**Background**

Clinics and leisure centres run exercise circuits for older people and for patients recovering strength in their legs. They need a seated, power-assisted pull-over and leg raise. The user sits with feet held and hands overhead. The machine raises both legs while it brings the arms down, then reverses. It keeps moving when the user relaxes. We sell to the firms that equip these circuits.

**Goals**

- Carry a user of 150 kg, with 400 N on each foot and 200 N on each hand.
- Run at up to 15 cycles a minute through a working day.
- Move the feet at least 280 mm and the hands at least 420 mm.
- Let a frail user sit down from one side without stepping over anything. The seat top is to be 450 to 560 mm high.
- Never drop the legs in a power cut. The user must get free without tools.
- Notice a spasm or a trapped limb, and stop.
- Put a stop control within the seated user's reach. The machine must not restart by itself.

**Constraints**

- 120 machines a year.
- Space through the whole stroke, mains lead apart: 1.6 m long, 1.3 m wide, 1.8 m high.
- Mass at most 115 kg, so that two people can move it.
- One earthed 230 V single-phase socket, 600 W at most. Electrical safety to IEC 60335-1.
- Indoor use, wiped with disinfectant every day. Fingers must not reach the drive.
- Factory cost at most 3,500 euros.
- We have our own welding, sheet, tube, machining, painting and upholstery shops. Local suppliers cast, forge, mould, form, print, plate and harden, and make rubber goods and electronics.

## Design

**What the drive has to lift**

1. **Load cases.** Two feet at 400 N on a 625 mm lever make 800 × 0.625 = 500 N m. Two hands at 200 N, 415 mm from their axis, make 400 × 0.415 = 166 N m. Both motions go to and fro up to 15 times a minute, all day.

**One motor for arms and legs**

2. **Link the two motions.** Two motors would need controls to keep them in step, and each would have to carry its own full load. With one crank the loads partly cancel while the limbs hang as weights. I estimate 138 N m at the crank for the feet alone, 105 for the hands alone, and about 33 for both together. One drive also saves cost.

3. **A crank, not a linear actuator.** An actuator on the lever's 155 mm arm would need about 3.2 kN and 80 mm of stroke, with 30 reversals a minute. Common actuators are built for intermittent duty. A crank turns steadily and its throw limits the stroke. With a 40 mm throw on the 155 mm arm the lever swings 30°, so the feet move 2 × 625 × sin 15° = 323 mm.

4. **Belt and worm.** A 0.37 kW, 1,370 rpm motor through a 63:1 worm alone would turn the crank at 22 rpm. A 45:90 ribbed belt halves that to 10.9 rpm and doubles the torque: 2.58 × 2 × 63 × 0.46 = 149 N m. The inverter raises the speed to 15 rpm, where 108 N m lasts. The worm is sold as self-locking, so the legs should stay up in a power cut without a brake. The price is an efficiency of 0.46, only just under the 0.5 below which a load can't turn a worm back. The feet alone ask 138 N m, but only at the peak of a lift that fills half of each turn. They heat the motor like a steady 138 / 2 = 69 N m, so 0.37 kW is enough if its pull-out torque at 15 rpm, still to be checked, covers the peak.

**Getting on from the right**

5. **One lever, on the left.** A lever on each side would load the foot axle evenly, but the user would have to step over one. I use a single S355 tube, 40 × 6, and carry both footplates on one 25 mm axle.
   - Bending at the hub is 800 N × 580 mm = 464 N m, or about 108 MPa in the turned seat.
   - The offset load twists the tube: 200 N m × 580 mm / (80 GPa × 191,000 mm⁴) = 0.0076 rad. The right footplate sinks about 3 mm from this.
   - At the bottom of the stroke the lever still rises 5.75°, which keeps the heels about 136 mm above the floor. Set 2° lower on its hub, it would bring them down to 115 mm, and a bystander's foot needs 120 (ISO 13854). Under full load the right heel sinks about 9 mm: 3 from the twist, 800 × 580³ / (3 × 210,000 × 95,500) = 2.6 from the lever's bending, 1 from the foot axle's, and 2 that I allow for the lever's axle, the rods and play. That leaves about 127 mm, which is to be measured under load; if it is under 120, the lever must be set higher on its hub.
   - The lever is pressed through one 12 mm hub wall into the other and welded to the hub only at its tail, where there is no bending moment.

6. **Feet.** The footplates turn freely in plastic bushes. A heel stop holds each one ready for the foot, and a rubber-sleeved bar limits the toe. Hook-and-loop straps open by hand.

**Taking the stroke up to the hands**

7. **Three rods.** The step rod drives a bellcrank on the lever's axle. A second rod turns a rocker behind the seat, and a third runs up inside the back post to the yoke. A chain would need tensioning over more than a metre.
   - With the feet alone loaded, the step rod carries about 138 N m / 40 mm = 3.5 kN; its M12 rod ends are rated at 19 kN.
   - The post rod, a tube 18 × 4, sees up to about 2.8 kN at the end of the stroke. It buckles at π² × 210,000 × 4,660 / 1,111² = 7.8 kN.
   - The step and rocker rods have a right-hand and a left-hand thread, so turning them sets where the stroke lies.
   - If the step rod fails, the bellcrank lands on a polyurethane buffer half a degree beyond the stroke.

8. **Yoke.** It swings 70°, so the hands move 2 × 415 × sin 35° = 476 mm. One bent tube, 30 × 5, joins its two end housings and keeps their moment out of the post's 2 mm walls.

**A frame around the drive**

9. **Tower under the seat.** Two 4 mm cheeks carry the lever, rocker and motor, and a plate between them carries the reducer. The seat top comes to 505 mm. Even if 1,500 N hung on one end of one seat bar, 132 N m at its access holes would give about 135 MPa, against a yield of 235 for S235. The cover frames also prop the bars' ends.

10. **Floor frame.** An A of 40 × 2 box tube keeps the mass down. The right leg runs on to carry the console post, with the stop button on top and a grab loop for getting on. It lies across the way in, 62 mm high, so the user must still step over it. The post and its cable must move to a longer left leg, and the right leg must end behind the way in; tipping then has to be worked out, and getting on without the loop at hand tested.

**When the user's body resists**

11. **Sense it, don't slip.** A slip clutch must pass the whole working torque, so it would miss a spasm, and it would drop the legs. The controller compares the load at each crank angle with the last stroke, then stops and backs off. A torque limit alone would protect little near the ends of the stroke, where a crank multiplies force.

12. **Restart.** The stop button drops a contactor that only the start button can pull in. Two jog keys then free the user slowly.

**Making it at 120 a year**

- Frame, post and yoke: sawn, bent and laser-cut steel, welded and powder coated to stand disinfectant.
- Shafts, cranks and rods: turned or milled. The crank and rocker arm are keyed and clamped.
- Footplates: sand-cast aluminium with 2° of draft, then bored in line.
- Covers: ABS sheet, cut flat, bent hot or vacuum-formed. This keeps large injection tools out of the cost. Of the hard covers, only the console case is injection-moulded.
- Small shaped covers: printed in nylon, with no tool.
- Cushions: plywood, moulded foam and a wipeable cover.
- Bought: motor, reducer, belt, flange bearings, rod ends, bushes, inverter, switches and display.

**Cables**

- All electrics stay on the frame. The motor cable is clipped to the right cheek.
- The console cable runs inside the right leg to a plug at the post's foot. Slack in the post lets it lift out.

**Assembly and service**

1. Weld and coat the frame, lever, rocker, post and yoke.
2. Fit the feet, buffer and lever bearings. Slide in the reducer from behind.
3. Fit the rocker and back post, and lower the post rod down it.
4. Fit the motor, belt, crankshaft and crank.
5. Slide in the lever with its footplates, then fit and set the rods.
6. Fit the electrical box and console. Test earth, stop and start.
7. Fit guards, covers, cushions and yoke.

For service, the skirts and rear cover open the electrics and crank. With the rear cover off, the seat comes off with two screws, which are turned from below.

**Check against the brief**

The model that follows doesn't yet have the moved post or the strap cords; both hold up its release.

| Target | Verdict |
|---|---|
| 150 kg user | Met by calculation at the seat bars; whole frame to be tested |
| 400 N a foot, 200 N a hand, 15 cycles a minute | Met by the drive up to 10.9 while the limbs hang as weights: the 138 N m peak is under the inverter's 170 N m limit, and heats the motor like 69 N m, with 149 lasting. At 15 with the feet alone loaded, the motor heats as at 138 / 2 = 69 N m, with 108 lasting; its pull-out torque at the 138 N m peak is to be checked. Missed if the user works against both motions at full load: the two then add up to more than the 170 N m peak. At 15 that takes 243 × 1.57 / 0.46 = 830 W at the motor, beyond the 600 W socket: would the buyer accept less than full load on both at once? |
| All-day running | Not shown: the fatigue of lever, foot axle, yoke and their welds is to be worked out, then tested |
| Foot and hand travel | Met: 323 and 476 mm |
| Nothing to step over | Missed: no lever stands on the right, but the floor leg there is 62 mm high |
| Seat height | Met: 505 mm |
| Power cut | Legs held: expected of the worm, but 0.46 is close to 0.5; to be tested at full load, also when the power fails in motion. If it creeps, the motor needs a brake. Getting free: missed for a frail user, who must bend down to the feet to open the straps; pull cords are to be worked out, and the reach to them tested |
| Spasm or trapped limb | To be tested with users' loads |
| Stop control, no restart | No restart: met by the circuit. Reach: missed for most users while they sit back, as the button stands about 0.8 m ahead of the backrest and 0.5 m to the side; the moved post must bring it nearer, clear of the arms, or a second button must go beside the seat |
| Space | Met: about 1.38 × 1.10 × 1.62 m through the stroke |
| Mass | Estimated at 90 to 100 kg; to be weighed |
| 600 W | Estimated at about 600 W with the motor at its rated 0.37 kW; to be measured. Missed for a moment in each turn with the feet alone loaded at 15: 138 × 1.57 / 0.46 = 471 W at the motor, or about 670 W from the socket at 70% efficiency. Would the buyer take the 600 W as a mean? |
| IEC 60335-1 | To be tested; motor, frame and box are bonded to earth |
| Disinfectant, finger access | To be tested |
| Cost | Not costed; one motor, sheet covers and printed small parts serve it |

Two more weak spots remain open. There is no hand release for the drive, so after a power cut the legs stay where they are until the straps are opened. Each strap needs a pull cord up to the seated user's hand, clear of the lever; its slack through the feet's 323 mm of travel and a place to hang its handle have to be worked out. The seat and backrest don't adjust to the user's size: which users reach both footplates and loops has to be worked out, and the buyer asked whether that range will do.

design.py (build123d, millimetres) builds the pieces and their assembly, and ends with product, the parts list, where each made piece names the folder of its shop programs. Its other words: bodies: what moves as one, the first standing still; joins: how the copies of a body hold; joints: a tree, each at 0 in the pose drawn; stops: copies that meet at the end of a range; loops: pins that close a linkage; couples: gears, screws, belts and cables; cables: drawn only; order: each copy with the way it comes from, and how far; show: about six seconds of the product at work; seat: steadied by a rider; carries: the load of its use; yearly: how many are made in a year; spec: the ratings, loads, sizes and flows of such a product; drives: what moves each axis; tools: tool points with their payload; unit: two parts of one bought reducer or screw; tolerances: datums, sizes and fits that matter, by piece. Part 1 of 5:

FILE: design.py
"""Seated power-assisted pull-over and leg raise.

One motor turns a crank. A rod raises the step lever, which carries both footplates. From the lever a second rod, a rocker and a third rod
inside the back post swing the overhead yoke: the arms come down as the legs rise, and go up overhead as the legs sink.
x runs across toward the user's left, y aft from the seat's front edge.
"""
import math
from collections import namedtuple

from build123d import *


X, Y, Z = Vector(1, 0, 0), Vector(0, 1, 0), Vector(0, 0, 1)
LOW = (Align.CENTER, Align.CENTER, Align.MIN)
HIGH = (Align.CENTER, Align.CENTER, Align.MAX)
SIDES = LEFT, RIGHT = 1, -1


def sin(angle):
    return math.sin(math.radians(angle))


def cos(angle):
    return math.cos(math.radians(angle))


def tan(angle):
    return math.tan(math.radians(angle))


def polar(radius, angle, centre=(0, 0)):
    return centre[0] + radius * cos(angle), centre[1] + radius * sin(angle)


def bearing(start, end):
    """The angle of the line from one point to another."""
    return math.degrees(math.atan2(end[1] - start[1], end[0] - start[0]))


def grid(across, along):
    """The corners of a rectangle about the origin."""
    return [(a * across / 2, b * along / 2) for a in SIDES for b in SIDES]


def frame(at, z_dir, x_dir=None):
    return Plane(origin=at, x_dir=x_dir, z_dir=z_dir).location


def point(place, *at):
    """A point of a placed piece, in the product's coordinates."""
    return (place * Pos(*at)).position


def way(place, direction):
    return point(place, direction) - place.position


# ---------------------------------------------------------------- sizes

WELD_PLAY = 0.2  # a hole over the piece that is welded into it
CLEAR = {3: 3.4, 4: 4.5, 5: 5.5, 6: 6.6, 8: 9, 10: 11, 14: 15}  # clearance holes, ISO 273
TAPPING, TAPPING_PILOT = 4.2, 3.4  # ST4.2 screws
SMALL_TAPPING, SMALL_PILOT = 2.9, 2.3  # ST2.9 screws
PRINT_WALL = 3
RIB_SQUEEZE = 0.8  # the ribs of a tube plug, over its bore

# Floor frame: an A of box tube on five feet
TUBE, TUBE_WALL, TUBE_R = 40, 2, 4
FOOT_H, RIVET_HEAD, RIVET_HOLE = 20, 1.5, 11
FLOOR_Z = FOOT_H + RIVET_HEAD + TUBE / 2
DECK = FLOOR_Z + TUBE / 2
SPLAY = 16
LEG_X, LEG_Y = 164, 750  # where a leg's middle meets the rear foot
REAR_FOOT_L, REAR_FOOT_PADS = 480, 212
LEFT_LEG_L, RIGHT_LEG_L, LEG_PAD = 865, 1153, 825
LEG_SKIRT_SCREWS = (220, 540)
LEG_GROMMET, GROMMET_HOLE = 130, 25  # the console cable enters the right leg
CAP_L, CAP_WALL, CAP_NOSE, CAP_PLAY, CAP_SCREW = 95, 2.5, 5, 0.3, 790
CROSS_Y = (245, 450)
GUARD_T, GUARD_LAP, GUARD_GAP, GUARD_FLANGE, GUARD_FRONT = 3, 12, 3, 30, ((184, 62), (184, 113), 149)
GUARD_SCREW_X, FRONT_GUARD_SCREWS, FRONT_GUARD_Z = (220, 160, 100), (-240, 0, 240), DECK - 4
NOTCH_GUARD_X, NOTCH_GUARD_W, NOTCH_GUARD_H, NOTCH_GUARD_T, NOTCH_GUARD_FOOT = 184, 64, 62, 1.5, 21
NOTCH_GUARD_HOLES = [(-13, side * 20) for side in SIDES]
GUARD_VENTS, GUARD_VENT, GUARD_VENT_PITCH, GUARD_VENT_Y = 17, (80, 5), 14, (345, 670)

# Tower: two cheeks, with plates and seat bars across them
CHEEK_X, CHEEK_T, CHEEK_FRONT, CHEEK_REAR = 72, 4, 70, 583
CHEEK_OUT = CHEEK_X + CHEEK_T
SEAT_Z = 382
BAR, BAR_Y, BAR_HALF = 30, (85, 368), 183
BAR_Z = SEAT_Z - BAR
SEAT_BOLT_X, HEAD_ACCESS = 95, 18  # a cushion screw passes one wall of its tube and bears on the other
HOOK_W, HOOK_T, HOOK_SCREW_Y, HOOK_TOE, HOOK_PLAY = 30, 2, 52, 14, 0.6
MOTOR_NOTCH = (112, 340, 300)  # from y, to y, down to z
CHEEK_WINDOWS = ((335, 180, 100, 170), (528, 150, 56, 110))  # y, z, width, height
CRANKSHAFT_HOLE = 50
DRIVE_PLATE_T, DRIVE_PLATE_FRONT, DRIVE_PLATE_WINDOW = 6, 350, (50, 140, 15)
REAR_PLATE_T, REAR_PLATE_Z, REAR_PLATE_EAR, REAR_PLATE_WINDOW = 6, (48, 305), 13, (114, 184)
COVER_FRAME_T, COVER_FRAME_REAR, ACCESS_HOLE, SHAFT_BAY = 2, 458, 26, 38
CLIP_Y, CLIP_Z = (365, 420), 335  # the motor cable's way

# Drive: motor, belt and worm reducer
REDUCER_H, REDUCER_CENTRES, REDUCER_RATIO, REDUCER_HALF = 102, 63, 63, 56
REDUCER_FOOT, REDUCER_BOLTS = (110, 200, 20), (80, 170)
CRANK = (CROSS_Y[1], DECK + DRIVE_PLATE_T + REDUCER_H)
WORM_Z, WORM_D = CRANK[1] - REDUCER_CENTRES, 19
MOTOR_Y, MOTOR_H, MOTOR_D, BELT_CENTRES = 318, 71, 14, 158.5
MOTOR_Z = WORM_Z + BELT_CENTRES
MOTOR_BOLTS = [(side * 56, MOTOR_Y - back) for side in SIDES for back in (45, 135)]  # IEC 71 B3 feet
MOTOR_PULLEY_D, WORM_PULLEY_D, PULLEY_W, PULLEY_Y = 45, 90, 19, 328
RIBS, RIB_PITCH, RIB_DEPTH, BELT_BACK = 6, 2.34, 2, 1.5  # ISO 9982 PJ
CRADLE_T, CRADLE_Y, CRADLE_DEPTH, CRADLE_SHIM = 3, (165, 295), 30, 1
CRADLE_Z = MOTOR_Z - MOTOR_H
CRADLE_BOLTS = [(y, CRADLE_Z - 19) for y in (218, 268)]
CRADLE_SLOT, CRADLE_CORNER, CLINCH_HOLE = 10, (38, 21), 8.7

# Crankshaft and crank
SHAFT_D, SHAFT_PLAY, CRANKSHAFT_TAIL = 25, 0.02, -68
KEY_W, KEY_DEPTH, HUB_KEY_DEPTH, LONG_KEY, BLOCK_KEY, SHORT_KEY = 8, 4, 3.3, 50, 40, 20  # DIN 6885 A 8 x 7
SMALL_GROOVE, LARGE_GROOVE = (23.9, 1.3), (28.6, 1.6)  # DIN 471, for shafts of 25 and 30
ClampArm = namedtuple("ClampArm", "throw bore hub tail thickness screw screw_at seat")  # keyed, slit and clamped; its pin stands in a fitted seat
CRANK_X, CRANK_ARM = 80, ClampArm(throw=40, bore=SHAFT_D, hub=24, tail=38, thickness=25, screw=8, screw_at=24, seat=10.5)
CLAMP_NOSE, CLAMP_SLIT = 15, 2
CRANK_SPACER_D = 32
SENSOR_D, SENSOR_T, SENSOR_LUGS, MAGNET_TAPPED, MAGNET_DRILLED = 40, 15, (0, 34), 14, 19

# Step lever: one, on the user's left, so that the right side stays open for getting on
PIVOT = (172, 143)
LEVER_X, LEVER_L, LEVER_RISE, LEVER_TIP = 250, 625, 22, 32  # the rise, at mid stroke, keeps the heels clear of a bystander's foot
LEVER_D, LEVER_WALL = 40, 6
LEVER_SEAT, LEVER_PRESS, LEVER_TAIL, LEVER_TAPER = 39, 0.04, -37, 6
PEDAL = polar(LEVER_L, 180 - LEVER_RISE, PIVOT)
FLANGE_D, FLANGE_X, HUB_D, HUB_END = 104, (193, 215), 90, 290
HUB_BORE, HUB_WEB, HUB_CAP_SEAT = 66, 12, (82, 14)
OVAL_BOLTS, OVAL_FLANGE, OVAL_H, OVAL_TILT = 117, 14, 40.2, -30  # UCFL206
OVAL_HOLES = [polar(side * OVAL_BOLTS / 2, OVAL_TILT, PIVOT) for side in SIDES]
AXLE_D, AXLE_SEAT, AXLE_X, AXLE_SHOULDER, END_PLAY = 40, 30, (-122, 208), CHEEK_OUT + OVAL_H, 0.4
AXLE_TUBE_D, AXLE_TUBE_WALL = 50, 2.5

# Bellcrank and rods
BALL_W, ROD_END_L = 16, 50  # M12 rod ends
ROD_SPACER_D, ROD_SPACER_BORE, ROD_SPACER_T, ROD_SPACER_RIM = (22, 16), 12.1, 4, 0.5
PIN_D, PIN_L, PIN_WASHER_T = 12, 30, 2.5  # ISO 7379 shoulder screws, with M10
ROD_X = CRANK_X + CRANK_ARM.thickness + ROD_SPACER_T + BALL_W / 2
BELLCRANK_X, BELLCRANK_T = ROD_X + BALL_W / 2 + ROD_SPACER_T, 10
BELLCRANK_HUB, BELLCRANK_NOSE = 34, 16
STEP_ARM, YOKE_ARM = (155, 62), (172, 71)  # radius and angle of each hole
ROD_PIN, LINK_PIN = polar(*STEP_ARM, PIVOT), polar(*YOKE_ARM, PIVOT)
KEY_ANGLE = bearing(ROD_PIN, CRANK)  # the crank stands square to the rod at mid stroke
CRANK_PIN = polar(CRANK_ARM.throw, KEY_ANGLE - 90, CRANK)
ROCKER_END = BELLCRANK_X + BELLCRANK_T
ROCKER_ROD_X = ROCKER_END + ROD_SPACER_T + BALL_W / 2
ROD_AF, ROD_THREAD, ROD_RELIEF, ROD_ENGAGED = 14, 30, (9.4, 4), 18
BUFFER_Z, BUFFER_H, BUFFER_TAB_T, BUFFER_TAB_RIM, BUFFER_TAB_LAP = 320, 10, 6, 30, 20
BUFFER_Y = BAR_Y[0] + BAR / 2 + BUFFER_TAB_T  # the tab lies on the front seat bar's rear face
HEEL_MEETS, HEEL_FLAT, HEEL_CORNER = 16.7, 30, 5  # the bellcrank's heel lies flat on the buffer at this angle from mid stroke

# Rocker: it turns the bellcrank's stroke up the back post
ROCKER, ROCKER_D, ROCKER_MIDDLE, ROCKER_SHOULDER, ROCKER_TAIL = (542, 296), 30, 34, CHEEK_OUT + 1.7, -119
ROCKER_ARM = ClampArm(throw=68, bore=ROCKER_D, hub=28, tail=44, thickness=22, screw=10, screw_at=28, seat=8)
ROCKER_X, ROCKER_ANGLE = ROCKER_END - ROCKER_ARM.thickness, 90
ROCKER_HOLES = [polar(side * OVAL_BOLTS / 2, 90, ROCKER) for side in SIDES]
ROCKER_FORK, YOKE_FORK = (80, 172), (82, 2)  # radius and angle of each pin
FORK_T, FORK_NOSE, ROCKER_FORK_HUB, YOKE_FORK_ROOT, FORK_WINDOW = 6, 14, 25, 19, 4
ROCKER_PIN, FORK_PIN = polar(ROCKER_ARM.throw, ROCKER_ANGLE, ROCKER), polar(*ROCKER_FORK, ROCKER)
POST_ROD_D, POST_ROD_WALL, POST_ROD_TAPPED, POST_ROD_DRILLED = 18, 4, 26, 34
STUD_EYE_H, STUD_EYE_ENGAGED = 54, 16  # male M12 rod ends

# Footplates, in their own coordinates: y toward the heel, z square to the sole
PEDAL_D, PEDAL_PLAY, PEDAL_AXLE_X = 25, 0.04, (-177, LEVER_X + LEVER_D / 2 + 1)
PEDAL_ROOT_D, PEDAL_FILLET, PEDAL_SHIM = 32, 1.5, 1
COLLAR_D, COLLAR_T, COLLAR_BORE, COLLAR_CHAMFER = 35, 4, 25.2, 1.5
BUSH_D, BUSH_L, BUSH_FLANGE, BUSH_SPOT = 28, 16.5, 1.5, 36
PLATE_X, SOLE_W, SOLE_Y, SOLE_Z, SOLE_T, SOLE_R = 116, 124, (-128, 135), 38, 15, 16
SOLE_PARTING, CAST_DRAFT, CAST_R = 34, 2, 3
HEEL_LIP, HEEL_LIP_Y = (90, 8, 15), 124
LUG_X, LUG_T, LUG_FACE, LUG_R = 44, 22, 52, 22
LUG_CIRCLES = ((0, 0, LUG_R), (24, 28, 3), (-80, 28, 3))  # round the axle, and its roots in the plate toward heel and toe
HEEL_TILT = 57
HEEL_STOP_X, HEEL_STOP_D, HEEL_STOP_T, HEEL_STOP_REACH, HEEL_STOP_NOSE, CROSS_PIN_D = 98, 40, 12, 41, 8, 6
HEEL_STOP_TURN = math.degrees(math.asin((SOLE_Z - SOLE_T - HEEL_STOP_NOSE) / HEEL_STOP_REACH)) - HEEL_TILT  # its nose lies under the plate
BLOCK_T, BLOCK_HUB, BLOCK_NOSE, BLOCK_CORNER, BLOCK_SEAT, BLOCK_TURN = 50, 23, 15, 4, 20, 6
PEDAL_SPACER_D, PEDAL_SPACER_PLAY = 35, 0.3
STOP_REACH, STOP_D, STOP_PRESS, STOP_SHANK, STOP_BAR_D, STOP_BAR_L = 51, 18, 0.05, 24, 20, 112
STOP_SLEEVE_D, STOP_SLEEVE_BORE, STOP_SLEEVE_L = 26, 19, 70  # the hose is stretched 5%
STRAP_W, STRAP_T, STRAP_Y, STRAP_FOOT, STRAP_SCREW, STRAP_TAPPED, STRAP_DRILLED = 50, 1.5, 10, 22, 30.5, 12, 15
STRAP_CENTRE, STRAP_KNEE, STRAP_FLARE, STRAP_R = 92, 20, 25, 73
LONG_STRAP, SHORT_STRAP = (STRAP_R, 190), (STRAP_R + STRAP_T, 85)  # radius and angle round the instep

# Back post, in its own coordinates: z up the post from the cheeks' top, y aft
POST_Y, POST_Z, RECLINE = 481, 390, 8
BACK = Pos(0, POST_Y, POST_Z) * Rot(-RECLINE, 0, 0)
POST_W, POST_D, POST_WALL, POST_R, POST_FOOT, POST_TOP = 50, 60, 2, 4, 4, 955
POST_DECK_L, POST_DECK_T, POST_PLAY, POST_FLANGE, POST_FLANGE_T, POST_BOLTS = 120, 10, 0.8, (120, 108), 8, (94, 82)
APRON_Z, APRON_REACH, APRON_DROP, APRON_T = 93, 64, 25, 2
BRACKET_L, BRACKET_BOLT_X, BRACKET_AT = 150, 50, (128, 618)

# Yoke, about the middle of the crossbar
YOKE = Vector(0, 548, 1403)
CROSSBAR_D, CROSSBAR_WALL, HOUSING_X, CROSSBAR_GAP = 55, 4, (195, 237), 1.5
CROSSBAR_HALF = HOUSING_X[0] - CROSSBAR_GAP
CROSSBAR_PLUG_L, CROSSBAR_PLUG_RIM, CROSSBAR_PLUG_TAIL, CROSSBAR_PIN_SEAT = 14, 4, (22, 28), 10
YOKE_BUSH_D, HOUSING_BORE, HOUSING_BORE_DEPTH, SOCKET_DEPTH = 14, 20, 24, 8
STAY_D, STAY_WALL, STAY_BEND, STAY_AT = 30, 5, 55, (38, 978)  # it passes behind the yoke's fork
STAY_REACH = YOKE - point(BACK, 0, *STAY_AT)
STAY_X, STAY_LEG = sum(HOUSING_X) / 2, STAY_REACH.length - CROSSBAR_D / 2 + SOCKET_DEPTH
STAY_PATH = [(-STAY_X, STAY_LEG, 0), (-STAY_X, 0, 0), (STAY_X, 0, 0), (STAY_X, STAY_LEG, 0)]
ARM_D, ARM_WALL, ARM_BEND = 32, 2.5, 55
ARM_CORNERS = ((118, 0, 0), (180, -46, 81), (207, -190, 23), (244, -415, -85))  # the last is the boss
BOSS_D, BOSS_H, BOSS_SOCKET = 40, 46, 9
LOOP_L, LOOP_W, GRIP_D = 220, 140, 29  # on the middle line
LOOP_D, LOOP_WALL, KNUCKLE_D, KNUCKLE_H = 22, 1.5, 32, 17
LOOP_BUSH_D, LOOP_BUSH_HEAD, LOOP_BUSH_FLATS, SLOT_DEPTH = 16, 25, 20, 4
LOOP_BUSH_Z, LOOP_BUSH_LEAD = (-10, 11.5, 14.5, 22), 2  # its foot, the cone under its head, its top
LOOP_BUSH_TAPPED, LOOP_BUSH_DRILLED, LOOP_BUSH_SLOT = 22, 27, LOOP_BUSH_FLATS + 0.1

# The post's head, in the post's side view
HEAD_PLATE_T, HEAD_PLATE_FOOT, HEAD_PLATE_LAP, HEAD_PLATE_HORN, HEAD_PLATE_DIP = 6, 900, 20, 8, (-16, 960)
CHIN_FOOT, CHIN_ANGLE, CHIN_SPAN, CHIN_T = (-POST_D / 2, 925), 130, (2.5, 72), 2
HEAD_HALF, HEAD_WALL, HEAD_SCREW = 35, 2.5, (-5, 935)
HEAD_PROFILE = ((-30, 915), (65, 915), (65, 1020, 60), (38, 1112, 20), (-23, 1112, 15), (-76, 1041), (-45, 1020), (-45, 933))

# Each rod's balls, and its length between the rod ends
STEP_ROD_BALLS = (Vector(ROD_X, *CRANK_PIN), Vector(ROD_X, *ROD_PIN))
ROCKER_ROD_BALLS = (Vector(ROCKER_ROD_X, *LINK_PIN), Vector(ROCKER_ROD_X, *ROCKER_PIN))
POST_ROD_BALLS = (Vector(0, *FORK_PIN), YOKE + Vector(0, *polar(*YOKE_FORK)))
STEP_ROD_L, ROCKER_ROD_L = (round((b - a).length) - 2 * (ROD_END_L - ROD_ENGAGED) for a, b in (STEP_ROD_BALLS, ROCKER_ROD_BALLS))
POST_ROD_L = round((POST_ROD_BALLS[1] - POST_ROD_BALLS[0]).length) - 2 * (STUD_EYE_H - STUD_EYE_ENGAGED)

# Cushions: board, foam and vinyl
BOARD_T, VINYL_T, INSERT_PILOT = 18, 1, 11
SEAT_PLAN = ((207, 0, 32), (190, 392, 32))  # the left half: x, y, radius
SEAT_FRONT_H, SEAT_SLOPE, SEAT_EDGE = 123, 2, 24
BACKREST_PLAN = ((172, 0, 70), (184, 185, 110), (110, 298, 130), (100, 763, 70))
BACKREST_T, BACKREST_EDGE = 68, 20
BOLSTER_X, BOLSTER_ANGLE, BOLSTER_H, BOLSTER_ROOT, BOLSTER_CREST = 90, 58, 165, 70, 50
BACKREST_FOOT = 132
BACKREST_CHIN, CHIN_DRAFT = 30, 4  # foam alone below the board, where the backrest comes close to the rear cover

# Covers
COVER_T, COVER_HALF, COVER_SEAM, COVER_GAP, COVER_FOOT, COVER_HOLE = 3, 188, 395, 0.5, 64, 5.5
FRONT_Y, FRONT_LEAN, FRONT_H, FRONT_R, FRONT_RETURN, AXLE_NOTCH = 54, 7, 316, 16, 20, 48
FRONT_SCREWS = ((120, 348), (CROSS_Y[0], 79), (372, 85))
REAR_SCREWS = ((415, 165), (445, 200), (445, 90))
REAR_PROFILE = ((745, COVER_FOOT), (735, 340, 130), (590, 487, 200), (COVER_SEAM, 497))
REAR_KNEE, REAR_DRAFTS, REAR_EDGE = 485, (1.2, 3), 35
POST_NOTCH, INLET_WINDOW = (58, 530, 6), (38, 58, 6)
WEB_FOOT, WEB_STEP = 388, (84, 435)  # the webs pass over the rocker, and round the post's flange
SKIRT_FRONT, SKIRT_REAR, SKIRT_FOOT, SKIRT_EDGE, SKIRT_NOSE = 622, 735, 28, 22, 8
SKIRT_TOP, SKIRT_SLOPE, SKIRT_DRAFT, SKIRT_LIP = (110, 76), 7.5, 1.2, (14, DECK + 1.5)

# Console post
POLE_D, POLE_WALL, POLE_PLAY, POLE_Z = 36, 2, 0.3, (58, 925)
SOCKET_D, SOCKET_BORE, SOCKET_TOP, SOCKET_CABLE = 53, 32, 130, (FLOOR_Z, 26)
LEAD_PLUG_D, LEAD_PLUG_L, LEAD_PLUG_Z, LEAD_COIL = 15, 45, 120, (11, 100, 6)  # M12 connector; radius, pitch and turns of the slack
LEAD_SLEEVE = (34, 14, 30)  # foam round the plug, so that it doesn't rattle in the post
DISC_D, DISC_Z, DISC_T, KNOB_Z = 112, 13.5, 8, 70
KNOB_STUD, KNOB_DOG, KNOB_DOG_HOLE = 40, (5.5, 4), 6  # the stud's dog point enters the post
BELL_PROFILE = ((66, 8), (66, 14), (58, 26, 20), (52, 122), (54, 124), (54, 136, 4))  # radius, z, rounding
BELL_SCREW_R, BELL_SCREWS, BELL_BOSS = 42, (50, 120), (10, 22)
POST_LOOP_Z, POST_LOOP_WAY, POST_BOSS_REACH = 780, 124, 51
POLE_SCREWS = (898, 915)

# Console, in its own coordinates: x toward the user
FACING = 66
KNOB_WAY = Vector(*polar(1, 270 - SPLAY - FACING))
CASE_W, CASE_BACK, CASE_FRONT, CASE_Z, CASE_LEAN = 170, -54, 45, (885, 1075), 11
CASE_WALL, CASE_R, CASE_EDGE, DRAFT = 3, 10, 6, 1
CASE_SOCKET_D, CASE_ROOF, CASE_SCREW_SEAT, CASE_FILLET = POLE_D + 0.2, 2, 21.5, CASE_WALL / 2
CASE_H = CASE_Z[1] - CASE_Z[0]
SOCKET_ROOF = Pos(0, 0, POLE_Z[1] + POLE_D / 2 * tan(DRAFT)) * Rot(0, DRAFT, 0)  # its underside, which stands on the post
FACE = frame((CASE_FRONT - CASE_H / 2 * tan(CASE_LEAN), 0, sum(CASE_Z) / 2), (cos(CASE_LEAN), 0, sin(CASE_LEAN)), Y)
PANEL_T, PANEL_SCREWS, PANEL_BOSS, TOWER_D = 4, (132, 152), 9, 10
PANEL_SEATS = [frame(point(FACE, x, y, 0) - X * PANEL_BOSS, X) for x, y in grid(*PANEL_SCREWS)]
STOP_WELL_X, STOP_WELL_D, STOP_WELL_DEPTH, STOP_WELL_FLOOR, STOP_HOLE = -24, 49, 24, 2, 22.3  # 22 mm panel device
STOP_FLOOR = Pos(STOP_WELL_X, 0, CASE_Z[1] - STOP_WELL_DEPTH) * Rot(0, -DRAFT, 0)
DISPLAY_Y, DISPLAY_WINDOW, DISPLAY_SCREWS, DISPLAY_GLASS = 10, (97, 56), (113.6, 67.6), (105.5, 67.2, 5)
SOUND_SLOTS, SOUND_SLOT, SOUND_PITCH, SOUND_Y = 11, (20, 2.5), 6, -48
START_AT, START_HOLE = (50, -50), 16.2  # 16 mm push button
PCB, PCB_T, PCB_R, PCB_SCREWS, PCB_Z, PCB_STAND = (100, 60), 1.6, 3, (90, 50), 963, 8
PCB_SOCKETS = {"cable": (5, 21), "display": (37, 0), "stop": (-37, 0), "start": (31, 16)}
PCB_PLACE = frame((CASE_BACK + CASE_WALL + PCB_STAND, 0, PCB_Z), X, Y)

# Electrical box, seen from behind
BOX_W, BOX_H, BOX_D, BOX_T, BOX_RELIEF, BOX_STAND = 250, 215, 125, 1.5, 2, 10
BOX = frame((0, CHEEK_REAR + REAR_PLATE_T + BOX_STAND, 182.5), Y, -X)
BOX_SCREWS, LID_FLANGE, LID_SCREWS, GLAND_HOLE, GLAND_Z = (180, 170), 22, (80, 12), 16.2, 40
VENTS, VENT, VENT_PITCH = 8, (36, 4), 10
INVERTER_AT, CONTACTOR_AT, FILTER_AT, SUPPLY_AT, TERMINALS_AT = (72, 0), (0, 55), (-72, 45), (-65, -30), (5, -75)
INVERTER_LUGS, CONTACTOR_LUGS, FILTER_LUGS, SUPPLY_LUGS, TERMINALS_LUGS = (0, 70), (0, 35), (41, 0), (27.5, 0), (36, 0)
EARTH_AT, LID_EARTH_AT, INLET_AT, INLET_CUT = (-55, -80), (-55, -50), (0, -45), (27.5, 47.5)  # IEC 60320 C14 module
APPLIANCE_PINS, APPLIANCE_PIN, CONTACT_GRIP = ((-7, -2), (7, -2), (0, 2)), (2, 4), 0.06  # IEC 60320 C13 and C14
MOTOR_GLAND = frame((95, BOX_H / 2, GLAND_Z), Y, X)
CONSOLE_GLAND = frame((90, -BOX_H / 2, GLAND_Z), -Y, X)
SENSOR_GLAND = frame((BOX_W / 2, 80, GLAND_Z), X, Y)


def lugs(centre, offset):
    return [(centre[0] + side * offset[0], centre[1] + side * offset[1]) for side in SIDES]


def leg_frame(side):
    """x runs forward along a floor leg from its rear end."""
    return frame((side * LEG_X, LEG_Y, FLOOR_Z), Z, (side * sin(SPLAY), -cos(SPLAY), 0))


def cross_half(y):
    """Half the length of a cross member, between the legs' inner faces."""
    return LEG_X + (LEG_Y - y) * tan(SPLAY) - TUBE / 2 / cos(SPLAY)


def rear_half(y):
    """Half the rear cover's width; its inside touches the cover frame's rear edge."""
    first, second = REAR_DRAFTS
    return COVER_HALF - (min(y, REAR_KNEE) - COVER_FRAME_REAR) * tan(first) - max(y - REAR_KNEE, 0) * tan(second)


def skirt_half(z):
    """From a leg's middle to the skirt's outside; its inside touches the leg's upper corner."""
    return TUBE / 2 + COVER_T + (DECK - TUBE_R - z) * tan(SKIRT_DRAFT)


def arm_path(side):
    """The corners of an overhead arm's middle line; it ends in the boss's socket."""
    *corners, boss = [Vector(side * x, y, z) for x, y, z in ARM_CORNERS]
    return [*corners, boss + (corners[-1] - boss).normalized() * (BOSS_D / 2 - BOSS_SOCKET)]


BOX_TAPPINGS = lugs(INVERTER_AT, INVERTER_LUGS) + lugs(CONTACTOR_AT, CONTACTOR_LUGS) + lugs(FILTER_AT, FILTER_LUGS) + lugs(TERMINALS_AT, TERMINALS_LUGS)
BOX_HOLES = [(x, BOX.position.Z + z) for x, z in grid(*BOX_SCREWS)]
CLIP_SCREWS = [(y, CLIP_Z - 12) for y in CLIP_Y]
SEAT_BOLTS = [(side * SEAT_BOLT_X, y) for y in (HOOK_SCREW_Y, BAR_Y[1]) for side in SIDES]
GUARD_ROWS = (*CROSS_Y, LEG_Y + TUBE / 2)
GUARD_SCREWS = [(side * x, y) for x, y in zip(GUARD_SCREW_X, GUARD_ROWS) for side in SIDES]
NOTCH_GUARD_SCREWS = [(NOTCH_GUARD_X + x, PIVOT[0] + y) for x, y in NOTCH_GUARD_HOLES]
SENSOR_SCREWS = lugs(CRANK, SENSOR_LUGS)
BACKREST_BOLTS = [(side * BRACKET_BOLT_X, y) for y in BRACKET_AT for side in SIDES]
INLET_Z = BOX.position.Z + INLET_AT[1]
CROSSBAR_ON_POST = tuple(point(BACK.inverse(), YOKE))[1:]


# ---------------------------------------------------------------- sketches and features that recur


def outline(*corners):
    """A polygon; a corner's third number is its radius."""
    with BuildSketch() as sketch:
        Polygon(*[corner[:2] for corner in corners], align=None)
        for x, y, *radius in corners:
            if radius:
                fillet(sketch.vertices().sort_by_distance((x, y, 0))[0], radius[0])
    return sketch.sketch


def shifted(corners, inset, closed=True):
    """The corners of a line moved to its left by inset, with radii to suit."""
    moved = []
    for i, (x, y, *radius) in enumerate(corners):
        before, after = bearing(corners[i - 1], (x, y)), bearing((x, y), corners[(i + 1) % len(corners)])
        if not closed:
            before, after = before if i else after, after if i < len(corners) - 1 else before
        turn = (after - before + 180) % 360 - 180
        moved.append((*polar(inset / cos(turn / 2), before + turn / 2 + 90, (x, y)), *[r - math.copysign(1, turn) * inset for r in radius]))
    return moved


def both_halves(half):
    return [*half, *[(-x, *rest) for x, *rest in reversed(half)]]


def band(thickness, *outside):
    """The section of a folded sheet that lies to the left of a line."""
    return outline(*outside, *reversed(shifted(outside, thickness, closed=False)))


def tangent_normal(a, b):
    """The angle of the outward normal of a band that runs anticlockwise from one circle (x, y, radius) to another."""
    return bearing(a, b) - math.degrees(math.acos((a[2] - b[2]) / math.dist(a[:2], b[:2])))


def hull(*circles):
    """The outline of a band stretched round circles, listed anticlockwise."""
    spans = list(zip(circles, circles[1:] + circles[:1]))
    normals = [tangent_normal(a, b) for a, b in spans]
    with BuildSketch() as sketch:
        with BuildLine():
            for i, (a, b) in enumerate(spans):
                CenterArc(a[:2], a[2], normals[i - 1], (normals[i] - normals[i - 1]) % 360)
                Line(polar(a[2], normals[i], a), polar(b[2], normals[i], b))
        make_face()
    return sketch.sketch


def box_section(width, height, wall, radius):
    with BuildSketch() as sketch:
        RectangleRounded(width, height, radius)
        RectangleRounded(width - 2 * wall, height - 2 * wall, radius - wall, mode=Mode.SUBTRACT)
    return sketch.sketch


def box_tube(start, end, size=TUBE):
    """Square tube along x."""
    extrude(Plane.YZ.offset(start) * box_section(size, size, TUBE_WALL, TUBE_R), end - start, dir=X)


def round_bar(diameter, start, end, mode=Mode.ADD):
    """A cylinder along z."""
    with Locations((0, 0, start)):
        Cylinder(diameter / 2, end - start, align=LOW, mode=mode)


def bore(diameter, start, end):
    round_bar(diameter, start, end, Mode.SUBTRACT)


def hole(at, along, diameter, depth):
    """A hole in any direction."""
    with Locations(frame(at, along)):
        Cylinder(diameter / 2, depth, align=LOW, mode=Mode.SUBTRACT)


def cut_circles(diameter, *centres):
    with Locations(*centres):
        Circle(diameter / 2, mode=Mode.SUBTRACT)


def rims(builder, diameter, *heights):
    """The circular edges of one diameter at these heights."""
    circles = builder.edges().filter_by(GeomType.CIRCLE)
    return [e for e in circles if abs(2 * e.radius - diameter) < 0.005 and any((e.arc_center - Z * z).length < 0.005 for z in heights)]


def bent_tube(corners, radius, diameter, wall):
    with BuildPart() as tube:
        with BuildLine() as path:
            FilletPolyline(*corners, radius=radius)
        with BuildSketch(Plane(corners[0], z_dir=Vector(corners[1]) - Vector(corners[0]))):
            Circle(diameter / 2)
            Circle(diameter / 2 - wall, mode=Mode.SUBTRACT)
        sweep(path=path.wire())
    return tube.part


# ---------------------------------------------------------------- floor frame


def make_rear_foot():
    with BuildPart() as tube:
        box_tube(-REAR_FOOT_L / 2, REAR_FOOT_L / 2)
        for side in SIDES:
            hole((side * REAR_FOOT_PADS, 0, -TUBE / 2), Z, RIVET_HOLE, TUBE / 2)
            hole((side * GUARD_SCREW_X[2], 0, 0), -Z, TAPPING_PILOT, TUBE)
    return tube.part


def leg(side, length):
    """What both legs share: the mitre, a rivet nut for the foot and pilots for the skirt."""
    with BuildPart() as tube:
        box_tube(-TUBE, length)
        split(bisect_by=Plane((0, 0, 0), z_dir=(cos(SPLAY), -side * sin(SPLAY), 0)))
        hole((LEG_PAD, 0, -TUBE / 2), Z, RIVET_HOLE, TUBE / 2)
        for along in LEG_SKIRT_SCREWS:
            hole((along, side * TUBE / 2, 0), -side * Y, TAPPING_PILOT, TUBE / 2)
    return tube.part


def make_left_leg():
    with BuildPart() as tube:
        add(leg(LEFT, LEFT_LEG_L))
        hole((CAP_SCREW, -TUBE / 2, 0), Y, TAPPING_PILOT, TUBE / 2)
    return tube.part


def make_right_leg():
    with BuildPart() as tube:
        add(leg(RIGHT, RIGHT_LEG_L))
        hole((LEG_GROMMET, TUBE / 2, 0), -Y, GROMMET_HOLE, TUBE / 2)
        hole((RIGHT_LEG_L, 0, -TUBE), Z, SOCKET_D, 2 * TUBE)  # coped to the post's socket
    return tube.part


def cross_member(n):
    half = cross_half(CROSS_Y[n])
    with BuildPart() as tube:
        box_tube(-half - TUBE, half + TUBE)
        for side in SIDES:
            split(bisect_by=Plane((side * half, 0, 0), z_dir=(-side * cos(SPLAY), -sin(SPLAY), 0)))
            hole((side * GUARD_SCREW_X[n], 0, 0), -Z, TAPPING_PILOT, TUBE)
    return tube.part


def make_front_cross_member():
    with BuildPart() as tube:
        add(cross_member(0))
        for x in FRONT_GUARD_SCREWS:
            hole((x, 0, 0), -Y, TAPPING_PILOT, TUBE)
    return tube.part


def make_rear_cross_member():
    return cross_member(1)


def make_floor_guard():
    """Shuts the frame from below, and lets cooling air in"""
    front, rear = GUARD_ROWS[0] - GUARD_LAP, GUARD_ROWS[2] + GUARD_LAP
    with BuildPart() as guard:
        with BuildSketch():
            add(outline(*both_halves([(cross_half(y) + GUARD_LAP, y, 10) for y in (front, rear)])))
            with Locations(*[(0, y) for y in GUARD_VENT_Y]):
                with GridLocations(GUARD_VENT_PITCH, 0, GUARD_VENTS, 1):
                    SlotOverall(*GUARD_VENT, rotation=90, mode=Mode.SUBTRACT)
            cut_circles(CLEAR[5], *GUARD_SCREWS)
        extrude(amount=GUARD_T)
    return guard.part


def make_front_guard():
    """Shuts the front cover and the skirts' noses from below; z = 0 is its top"""
    corner, elbow, wing = GUARD_FRONT
    rear = CROSS_Y[0] - TUBE / 2
    half = cross_half(rear) - GUARD_GAP
    with BuildPart() as guard:
        extrude(Plane.YZ * band(GUARD_T, (rear, -GUARD_FLANGE), (rear, 0, 2.5 * GUARD_T), (corner[1], 0)), 2 * half, both=True)
        shape = outline(*both_halves(((*corner, 12), (*elbow, 5), (cross_half(wing) - GUARD_GAP, wing, 5), (half, rear - 8), (half, rear))))
        extrude(shape, GUARD_FLANGE, dir=-Z, mode=Mode.INTERSECT)
        for x in FRONT_GUARD_SCREWS:
            hole((x, rear, FLOOR_Z - FRONT_GUARD_Z), -Y, CLEAR[5], GUARD_T)
        for x, y in NOTCH_GUARD_SCREWS:
            hole((x, y, 0), -Z, CLEAR[4], GUARD_T)
    return guard.part


def make_notch_guard():
    """Stands on the front guard, and shuts the front cover's notch below the lever's axle"""
    with BuildPart() as guard:
        section = band(NOTCH_GUARD_T, (-NOTCH_GUARD_FOOT, 0), (0, 0, 2 * NOTCH_GUARD_T), (0, NOTCH_GUARD_H))
        extrude(Plane.XZ * section, NOTCH_GUARD_W / 2, both=True)
        fillet(guard.edges().filter_by(Axis.X).group_by(Axis.Z)[-1], 5)
        for x, y in NOTCH_GUARD_HOLES:
            hole((x, y, 0), Z, TAPPING_PILOT, NOTCH_GUARD_T)
    return guard.part


def make_leg_cap():
    """A scuff cap that lies over the left leg's end, open below for the foot."""
    inside, end = TUBE + 2 * CAP_PLAY, LEFT_LEG_L + CAP_NOSE
    with BuildPart() as cap:
        with Locations((end - CAP_L / 2, 0, -TUBE / 2)):
            Box(CAP_L, inside + 2 * CAP_WALL, TUBE + CAP_WALL, align=LOW)
        fillet([e for e in cap.edges() if e.center().X > end - CAP_L + 1 and e.center().Z > 1 - TUBE / 2], TUBE_R + CAP_WALL)
        with BuildSketch(Plane.YZ.offset(LEFT_LEG_L)):
            with Locations((0, -TUBE / 2)):
                RectangleRounded(inside, 2 * TUBE, TUBE_R)
        extrude(amount=-CAP_L, mode=Mode.SUBTRACT)
        hole((CAP_SCREW, 0, 0), -Y, CLEAR[4], TUBE)
    return cap.part


# ---------------------------------------------------------------- tower


def make_cheek():
    """Drawn in the side view: x is the product's y, and y its z."""
    motor_from, motor_to, motor_z = MOTOR_NOTCH
    step, deck = BAR_Y[1] + BAR / 2 + 1, polar(-POST_DECK_L / 2, -RECLINE, (POST_Y, POST_Z))
    with BuildPart() as cheek:
        with BuildSketch():
            add(outline((CHEEK_FRONT, 190, 30), (150, DECK), (CHEEK_REAR, DECK), (CHEEK_REAR, POST_Z - (CHEEK_REAR - POST_Y) * tan(RECLINE), 20),
                        deck, (step, SEAT_Z - 8, 3), (step, BAR_Z),
                        (motor_to, BAR_Z, 5), (motor_to - 20, motor_z, 20), (motor_from + 20, motor_z, 20), (motor_from, BAR_Z, 5), (CHEEK_FRONT, BAR_Z)))
            for y, z, width, height in CHEEK_WINDOWS:
                with Locations((y, z)):
                    RectangleRounded(width, height, 20, mode=Mode.SUBTRACT)
            with Locations(*CRADLE_BOLTS):
                SlotCenterToCenter(CRADLE_SLOT, CLEAR[6], rotation=90, mode=Mode.SUBTRACT)  # to tension the belt
            cut_circles(AXLE_TUBE_D - 2 * AXLE_TUBE_WALL, PIVOT)
            cut_circles(CLEAR[14], *OVAL_HOLES, *ROCKER_HOLES)  # for UCFL206 units
            add(hull((*ROCKER, ROCKER_FORK_HUB + FORK_WINDOW), (*FORK_PIN, FORK_NOSE + FORK_WINDOW)), mode=Mode.SUBTRACT)  # the rocker goes in from the side
            cut_circles(CRANKSHAFT_HOLE, CRANK)
            cut_circles(4, *CLIP_SCREWS, *SENSOR_SCREWS)  # M4
        extrude(amount=CHEEK_T)
    return cheek.part


def make_drive_plate():
    with BuildPart() as plate:
        with BuildSketch():
            with Locations((0, (DRIVE_PLATE_FRONT + CHEEK_REAR) / 2)):
                Rectangle(2 * CHEEK_X, CHEEK_REAR - DRIVE_PLATE_FRONT)
            with Locations((0, CRANK[0])):
                cut_circles(CLEAR[10], *grid(*REDUCER_BOLTS))
                RectangleRounded(*DRIVE_PLATE_WINDOW, mode=Mode.SUBTRACT)
        extrude(amount=DRIVE_PLATE_T)
    return plate.part


def make_post_deck():
    """Lies on the cheeks; the post's foot enters its window, and the post's flange is bolted to it."""
    with BuildPart() as plate:
        with BuildSketch():
            RectangleRounded(2 * CHEEK_OUT, POST_DECK_L, 3)
            RectangleRounded(POST_W + POST_PLAY, POST_D + POST_PLAY, POST_R, mode=Mode.SUBTRACT)
            cut_circles(10, *grid(*POST_BOLTS))  # M10
        extrude(amount=POST_DECK_T)
    return plate.part


def make_rear_plate():
    """The reducer slides in through the window; the ears carry the electrical box."""
    (width, height), (foot, top), reach = REAR_PLATE_WINDOW, REAR_PLATE_Z, BOX_SCREWS[0] / 2 + REAR_PLATE_EAR
    ears = [corner for z in sorted({z for _, z in BOX_HOLES}) for corner in (
        (CHEEK_OUT, z - REAR_PLATE_EAR, 8), (reach, z - REAR_PLATE_EAR, 10), (reach, z + REAR_PLATE_EAR, 10), (CHEEK_OUT, z + REAR_PLATE_EAR, 8))]
    with BuildPart() as plate:
        with BuildSketch():
            add(outline(*both_halves(((CHEEK_OUT, foot, 10), *ears, (CHEEK_OUT, top, 5)))))
            with Locations((0, DECK + height / 2)):
                RectangleRounded(width, height, 4, mode=Mode.SUBTRACT)
            cut_circles(5, *BOX_HOLES)  # M5
        extrude(amount=REAR_PLATE_T)
    return plate.part


def make_seat_hook():
    """Slides under the front seat bar, so that the seat comes off with its two rear screws; z = 0 is the board's underside."""
    web, toe = BAR_Y[0] - BAR / 2 - HOOK_PLAY, -BAR - HOOK_PLAY
    with BuildPart() as hook:
        section = band(HOOK_T, (web + HOOK_TOE, toe), (web, toe, HOOK_T), (web, 0, 2 * HOOK_T), (HOOK_SCREW_Y - HOOK_TOE, 0))
        extrude(Plane.YZ * section, HOOK_W / 2, both=True)
        hole((0, HOOK_SCREW_Y, 0), -Z, CLEAR[8], HOOK_T)
    return hook.part


def make_seat_bar():
    """Both bars are drilled alike; the rear one takes the seat's screws."""
    with BuildPart() as tube:
        box_tube(-BAR_HALF, BAR_HALF, BAR)
        for side in SIDES:
            hole((side * SEAT_BOLT_X, 0, 0), Z, CLEAR[8], BAR)
            hole((side * SEAT_BOLT_X, 0, 0), -Z, HEAD_ACCESS, BAR)
    return tube.part


def make_cover_frame():
    """Props the seat bars' ends on the cross members, and takes the covers' screws."""
    (screw_y, screw_z), upright, sill, toe = FRONT_SCREWS[0], BAR_Y[1] - BAR / 2, DECK + 33, CROSS_Y[0] - 13
    with BuildPart() as plate:
        with BuildSketch():
            add(outline((CHEEK_FRONT, SEAT_Z), (CHEEK_FRONT, screw_z - 14, 8), (screw_y + 15, screw_z - 14, 15), (screw_y + 45, BAR_Z - 4, 15),
                        (upright, BAR_Z - 4, 25), (upright, sill, 25), (toe, sill, 8), (toe, DECK),
                        (COVER_FRAME_REAR, DECK), (COVER_FRAME_REAR, 220, 15), (COVER_SEAM - 7, 265, 25), (COVER_SEAM - 7, SEAT_Z)))
            cut_circles(ACCESS_HOLE, CRANK_PIN)  # a key reaches the crank pin
            cut_circles(SHAFT_BAY, CRANK)  # the crankshaft goes in from the side
            cut_circles(TAPPING_PILOT, *FRONT_SCREWS, *REAR_SCREWS)
        extrude(amount=COVER_FRAME_T)
    return plate.part


BUFFER_REACH = BELLCRANK_X + BELLCRANK_T / 2 - CHEEK_OUT


def make_buffer_tab():
    """It is welded to the cheek by its edge at x = 0, and all round its lap on the front seat bar."""
    length, top = BUFFER_REACH + BUFFER_TAB_RIM, BAR_Z + BUFFER_TAB_LAP - BUFFER_Z
    with BuildPart() as plate:
        with BuildSketch():
            add(outline((0, -BUFFER_TAB_RIM), (length, -BUFFER_TAB_RIM, 8), (length, top, 8), (0, top)))
            cut_circles(CLEAR[8], (BUFFER_REACH, 0))
        extrude(amount=BUFFER_TAB_T)
    return plate.part


def make_axle_tube():
    """Ties the cheeks together between the lever's bearings, and shields the axle."""
    with BuildPart() as tube:
        round_bar(AXLE_TUBE_D, -CHEEK_X, CHEEK_X)
        bore(AXLE_TUBE_D - 2 * AXLE_TUBE_WALL, -CHEEK_X, CHEEK_X)
    return tube.part


# ---------------------------------------------------------------- drive


def make_motor_cradle():
    half, (front, rear) = CHEEK_X - CRADLE_SHIM, CRADLE_Y
    with BuildPart() as cradle:
        section = band(CRADLE_T, (half, -CRADLE_DEPTH), (half, 0, 2 * CRADLE_T), (-half, 0, 2 * CRADLE_T), (-half, -CRADLE_DEPTH))
        extrude(Plane.XZ.offset(-front) * section, rear - front, dir=Y)
        with BuildSketch(Plane.YZ):
            Polygon((front, CRADLE_CORNER[1] - CRADLE_DEPTH), (front, -CRADLE_DEPTH), (front + CRADLE_CORNER[0], -CRADLE_DEPTH), align=None)
        extrude(amount=CHEEK_X, both=True, mode=Mode.SUBTRACT)  # clears the axle tube when the belt is slackened
        for x, y in MOTOR_BOLTS:
            hole((x, y, 0), -Z, CLEAR[6], CRADLE_T)
        for y, z in CRADLE_BOLTS:
            hole((-half, y, z - CRADLE_Z), X, CLINCH_HOLE, 2 * half)
    return cradle.part


CRANKSHAFT_END = CRANK_X + CRANK_ARM.thickness
KEYWAYS = ((0, LONG_KEY), (CRANK_X + CRANK_ARM.thickness / 2 - 1, SHORT_KEY))  # middle and length


def keyway(middle, length, diameter=SHAFT_D):
    """In a shaft along z, toward x."""
    with BuildSketch() as slot:
        with Locations((0, middle)):
            SlotOverall(length, KEY_W, rotation=90)
    extrude(Plane.YZ.offset(diameter / 2 - KEY_DEPTH) * slot.sketch, KEY_DEPTH, dir=X, mode=Mode.SUBTRACT)


def circlip_groove(size, flank):
    """The circlip bears on what lies above z = flank."""
    diameter, width = size
    bore(2 * diameter, flank - width, flank)
    round_bar(diameter, flank - width, flank)


def make_crankshaft():
    with BuildPart() as shaft:
        round_bar(SHAFT_D - SHAFT_PLAY, CRANKSHAFT_TAIL, CRANKSHAFT_END)
        chamfer(shaft.edges().filter_by(GeomType.CIRCLE), 1)
        circlip_groove(SMALL_GROOVE, -REDUCER_HALF)
        for middle, length in KEYWAYS:
            keyway(middle, length)
        bore(8, CRANKSHAFT_TAIL, CRANKSHAFT_TAIL + MAGNET_TAPPED)  # M8, for the sensor's magnet
        bore(6.8, CRANKSHAFT_TAIL, CRANKSHAFT_TAIL + MAGNET_DRILLED)
    return shaft.part


def clamp_outline(arm):
    with BuildSketch() as sketch:
        add(hull((0, 0, arm.hub), (0, -arm.throw, CLAMP_NOSE)))
        add(outline(*both_halves(((arm.hub, 0), (arm.hub, arm.tail, 6)))))
    return sketch.sketch


def clamp_arm(arm):
    """The pin's ground shoulder stands in a fitted seat, so that its thread takes no bending."""
    with BuildPart() as piece:
        extrude(clamp_outline(arm), arm.thickness, dir=Z)
        bore(arm.bore, 0, arm.thickness)
        chamfer(rims(piece, arm.bore, arm.thickness), 0.5)
        Box(arm.bore / 2 + HUB_KEY_DEPTH, KEY_W, arm.thickness, align=(Align.MIN, Align.CENTER, Align.MIN), mode=Mode.SUBTRACT)
        Box(CLAMP_SLIT, arm.tail, arm.thickness, align=(Align.CENTER, Align.MIN, Align.MIN), mode=Mode.SUBTRACT)
        hole((0, -arm.throw, 0), Z, 10, arm.thickness)  # M10
        hole((0, -arm.throw, arm.thickness), -Z, PIN_D, arm.seat)
        hole((0, arm.screw_at, arm.thickness / 2), X, CLEAR[arm.screw], arm.hub)
        hole((0, arm.screw_at, arm.thickness / 2), -X, arm.screw, arm.hub)  # tapped; the screw draws the slit shut
    return piece.part


def make_crank():
    return clamp_arm(CRANK_ARM)


def ring(diameter, inside, length, edge=0.3):
    with BuildPart() as sleeve:
        round_bar(diameter, 0, length)
        bore(inside, 0, length)
        if edge:
            chamfer(rims(sleeve, diameter, length) + rims(sleeve, inside, length), edge)
    return sleeve.part


def make_crank_spacer():
    return ring(CRANK_SPACER_D, SHAFT_D + 0.2, CRANK_X - REDUCER_HALF)


def make_rod_spacer():
    """Hardened; it narrows to the ball's flat, so that the eye can tilt."""
    foot, top = ROD_SPACER_D
    with BuildPart() as spacer:
        round_bar(foot, 0, ROD_SPACER_RIM)
        with Locations((0, 0, ROD_SPACER_RIM)):
            Cone(foot / 2, top / 2, ROD_SPACER_T - ROD_SPACER_RIM, align=LOW)
        bore(ROD_SPACER_BORE, 0, ROD_SPACER_T)
    return spacer.part


def rod(length):
    """Hexagon bar with M12 right-hand at z = 0 and left-hand at the other end: turning it sets the length."""
    relief_d, relief_l = ROD_RELIEF
    with BuildPart() as bar:
        with BuildSketch(Plane.XY.offset(ROD_THREAD + relief_l)):
            RegularPolygon(ROD_AF / 2, 6, major_radius=False)
        extrude(amount=length - 2 * (ROD_THREAD + relief_l))
        round_bar(relief_d, 0, length)
        round_bar(12, 0, ROD_THREAD)
        round_bar(12, length - ROD_THREAD, length)
        chamfer(rims(bar, 12, 0, length), 1.2)
    return bar.part


def make_step_rod():
    return rod(STEP_ROD_L)


def make_rocker_rod():
    return rod(ROCKER_ROD_L)


ROCKER_KEY_AT = ROCKER_X + SHORT_KEY / 2 + 0.5


def make_rocker_shaft():
    """Its shoulders lie between the inner rings of two flange units."""
    with BuildPart() as shaft:
        round_bar(ROCKER_D, ROCKER_TAIL, ROCKER_END)
        round_bar(ROCKER_MIDDLE, -ROCKER_SHOULDER, ROCKER_SHOULDER)
        chamfer(rims(shaft, ROCKER_D, ROCKER_TAIL, ROCKER_END), 1)
        keyway(ROCKER_KEY_AT, SHORT_KEY, ROCKER_D)
    return shaft.part


def make_rocker_arm():
    return clamp_arm(ROCKER_ARM)


def fork_plate(reach, root, seat_d):
    """One of a pair, which is welded to a shaft or tube and holds a rod end's ball between its noses."""
    with BuildPart() as plate:
        with BuildSketch():
            add(hull((0, 0, root), (reach, 0, FORK_NOSE)))
            cut_circles(seat_d, (0, 0))
            cut_circles(PIN_D, (reach, 0))
        extrude(amount=FORK_T)
    return plate.part


def make_rocker_fork():
    return fork_plate(ROCKER_FORK[0], ROCKER_FORK_HUB, ROCKER_MIDDLE + WELD_PLAY)

def make_post_rod():
    """It runs up inside the back post; its rod ends are screwed in to length before it goes in."""
    with BuildPart() as tube:
        round_bar(POST_ROD_D, 0, POST_ROD_L)
        bore(POST_ROD_D - 2 * POST_ROD_WALL, 0, POST_ROD_L)
        for end, inward in ((0, Z), (POST_ROD_L, -Z)):
            hole((0, 0, end), inward, 12, POST_ROD_TAPPED)  # M12
            hole((0, 0, end), inward, 10.2, POST_ROD_DRILLED)
    return tube.part


# ---------------------------------------------------------------- step lever; z of the round pieces is the product's x


def make_lever_axle():
    """It turns with the lever, in a flange unit on each cheek"""
    right, left = AXLE_X
    with BuildPart() as axle:
        round_bar(AXLE_SEAT, right, AXLE_SHOULDER)
        round_bar(AXLE_D, AXLE_SHOULDER, left)
        chamfer(rims(axle, AXLE_SEAT, right) + rims(axle, AXLE_D, left), 1)
        circlip_groove(LARGE_GROOVE, -AXLE_SHOULDER - END_PLAY)
    return axle.part


def make_lever_hub():
    """The lever is pressed through one wall into the other, and welded only at its tail, where it has no moment."""
    seat_d, seat_depth = HUB_CAP_SEAT
    with BuildPart() as hub:
        round_bar(FLANGE_D, *FLANGE_X)
        round_bar(HUB_D, FLANGE_X[1], HUB_END)
        bore(AXLE_D + WELD_PLAY, *FLANGE_X)
        bore(HUB_BORE, FLANGE_X[0] + HUB_WEB, HUB_END)
        bore(seat_d, HUB_END - seat_depth, HUB_END)
        chamfer(rims(hub, FLANGE_D, FLANGE_X[1]), 2)
        chamfer(rims(hub, seat_d, HUB_END), 0.5)
        hole((LEVER_TAIL, 0, LEVER_X), X, LEVER_SEAT, HUB_D)
    return hub.part


def make_bellcrank():
    """The step rod swings it through 30 degrees; its outer hole drives the rocker; if the rod fails, its heel lands on the buffer"""
    holes = polar(*STEP_ARM), polar(*YOKE_ARM)
    ahead = polar(PIVOT[0] - BUFFER_Y - BUFFER_H - HEEL_CORNER, 180 - HEEL_MEETS)
    heel = [polar(BUFFER_Z - PIVOT[1] + end * HEEL_FLAT / 2, 90 - HEEL_MEETS, ahead) for end in SIDES]
    with BuildPart() as plate:
        with BuildSketch():
            add(hull((0, 0, BELLCRANK_HUB), *[(*at, BELLCRANK_NOSE) for at in holes], *[(*at, HEEL_CORNER) for at in heel]))
            cut_circles(AXLE_D + WELD_PLAY, (0, 0))
            cut_circles(PIN_D, *holes)
        extrude(amount=BELLCRANK_T)
    return plate.part


def make_left_lever():
    """z runs along the tube from the pivot."""
    seat, tip = LEVER_SEAT + LEVER_PRESS, LEVER_L + LEVER_TIP
    with BuildPart() as tube:
        round_bar(seat, LEVER_TAIL, HUB_D / 2)
        with Locations((0, 0, HUB_D / 2)):
            Cone(seat / 2, LEVER_D / 2, LEVER_TAPER, align=LOW)
        round_bar(LEVER_D, HUB_D / 2 + LEVER_TAPER, tip)
        chamfer(rims(tube, seat, LEVER_TAIL), 1)
        bore(LEVER_D - 2 * LEVER_WALL, LEVER_TAIL, tip)
        hole((-LEVER_D, 0, LEVER_L), X, PEDAL_ROOT_D, 2 * LEVER_D)
    return tube.part


COLLAR_X = PLATE_X + LUG_FACE + BUSH_FLANGE
PEDAL_SHOULDER = COLLAR_X + COLLAR_T
PEDAL_END_TURN = -LEVER_RISE - BLOCK_TURN  # from the key to the lever
PEDAL_CIRCLIP = -COLLAR_X - PEDAL_SHIM
PEDAL_SPACER_L = PLATE_X - LUG_FACE - BUSH_FLANGE - BLOCK_T / 2 - PEDAL_SPACER_PLAY
CROSS_PIN_WAY = Vector(*polar(1, HEEL_STOP_TURN - BLOCK_TURN - 90))
TOE_WEB = tangent_normal(LUG_CIRCLES[-1], LUG_CIRCLES[0])  # the lug's slope, which comes down on the stop bar's sleeve
PEDAL_SWING = round((180 + BLOCK_TURN + HEEL_TILT - TOE_WEB + math.degrees(math.acos((LUG_R + STOP_SLEEVE_D / 2) / STOP_REACH))) % 360, 1)


def make_pedal_axle():
    """One axle for both footplates; its thick root is welded through the lever, and ends flush with its round."""
    (right, left), journal = PEDAL_AXLE_X, PEDAL_D - PEDAL_PLAY
    with BuildPart() as axle:
        round_bar(journal, right, PEDAL_SHOULDER)
        round_bar(PEDAL_ROOT_D, PEDAL_SHOULDER, left)
        fillet(rims(axle, journal, PEDAL_SHOULDER), PEDAL_FILLET)
        chamfer(rims(axle, journal, right), 1)
        with BuildSketch(Plane((0, 0, LEVER_X), x_dir=Z, z_dir=(*polar(1, PEDAL_END_TURN), 0))):
            Rectangle(LEVER_D, 2 * LEVER_D, align=(Align.MIN, Align.CENTER))
            Circle(LEVER_D / 2, mode=Mode.SUBTRACT)
        extrude(amount=LEVER_D, both=True, mode=Mode.SUBTRACT)
        circlip_groove(SMALL_GROOVE, PEDAL_CIRCLIP)
        keyway(0, BLOCK_KEY)
        hole((0, -PEDAL_D, 0), Y, 8, 2 * PEDAL_D)  # M8, for the stop block
        for side in SIDES:
            hole(Z * side * HEEL_STOP_X + CROSS_PIN_WAY * PEDAL_D, -CROSS_PIN_WAY, CROSS_PIN_D, 2 * PEDAL_D)
    return axle.part


def make_pedal_collar():
    """Takes the outer bush's thrust; its bore is chamfered to clear the axle's fillet."""
    with BuildPart() as collar:
        round_bar(COLLAR_D, 0, COLLAR_T)
        bore(COLLAR_BORE, 0, COLLAR_T)
        chamfer(rims(collar, COLLAR_BORE, COLLAR_T), COLLAR_CHAMFER)
    return collar.part


def make_pedal_spacer():
    """Keeps a footplate off the stop block."""
    return ring(PEDAL_SPACER_D, COLLAR_BORE, PEDAL_SPACER_L, edge=0.5)


def heel_stop_outline():
    with BuildSketch() as sketch:
        add(hull((0, 0, HEEL_STOP_D / 2), (HEEL_STOP_REACH, 0, HEEL_STOP_NOSE)))
        cut_circles(PEDAL_D, (0, 0))
    return sketch.sketch


def make_heel_stop():
    """A collar pinned to the axle between a footplate's lugs; the plate rests on its nose, ready for the foot."""
    with BuildPart() as collar:
        extrude(heel_stop_outline(), HEEL_STOP_T, dir=Z)
        hole((0, -HEEL_STOP_D, HEEL_STOP_T / 2), Y, CROSS_PIN_D, 2 * HEEL_STOP_D)
    return collar.part
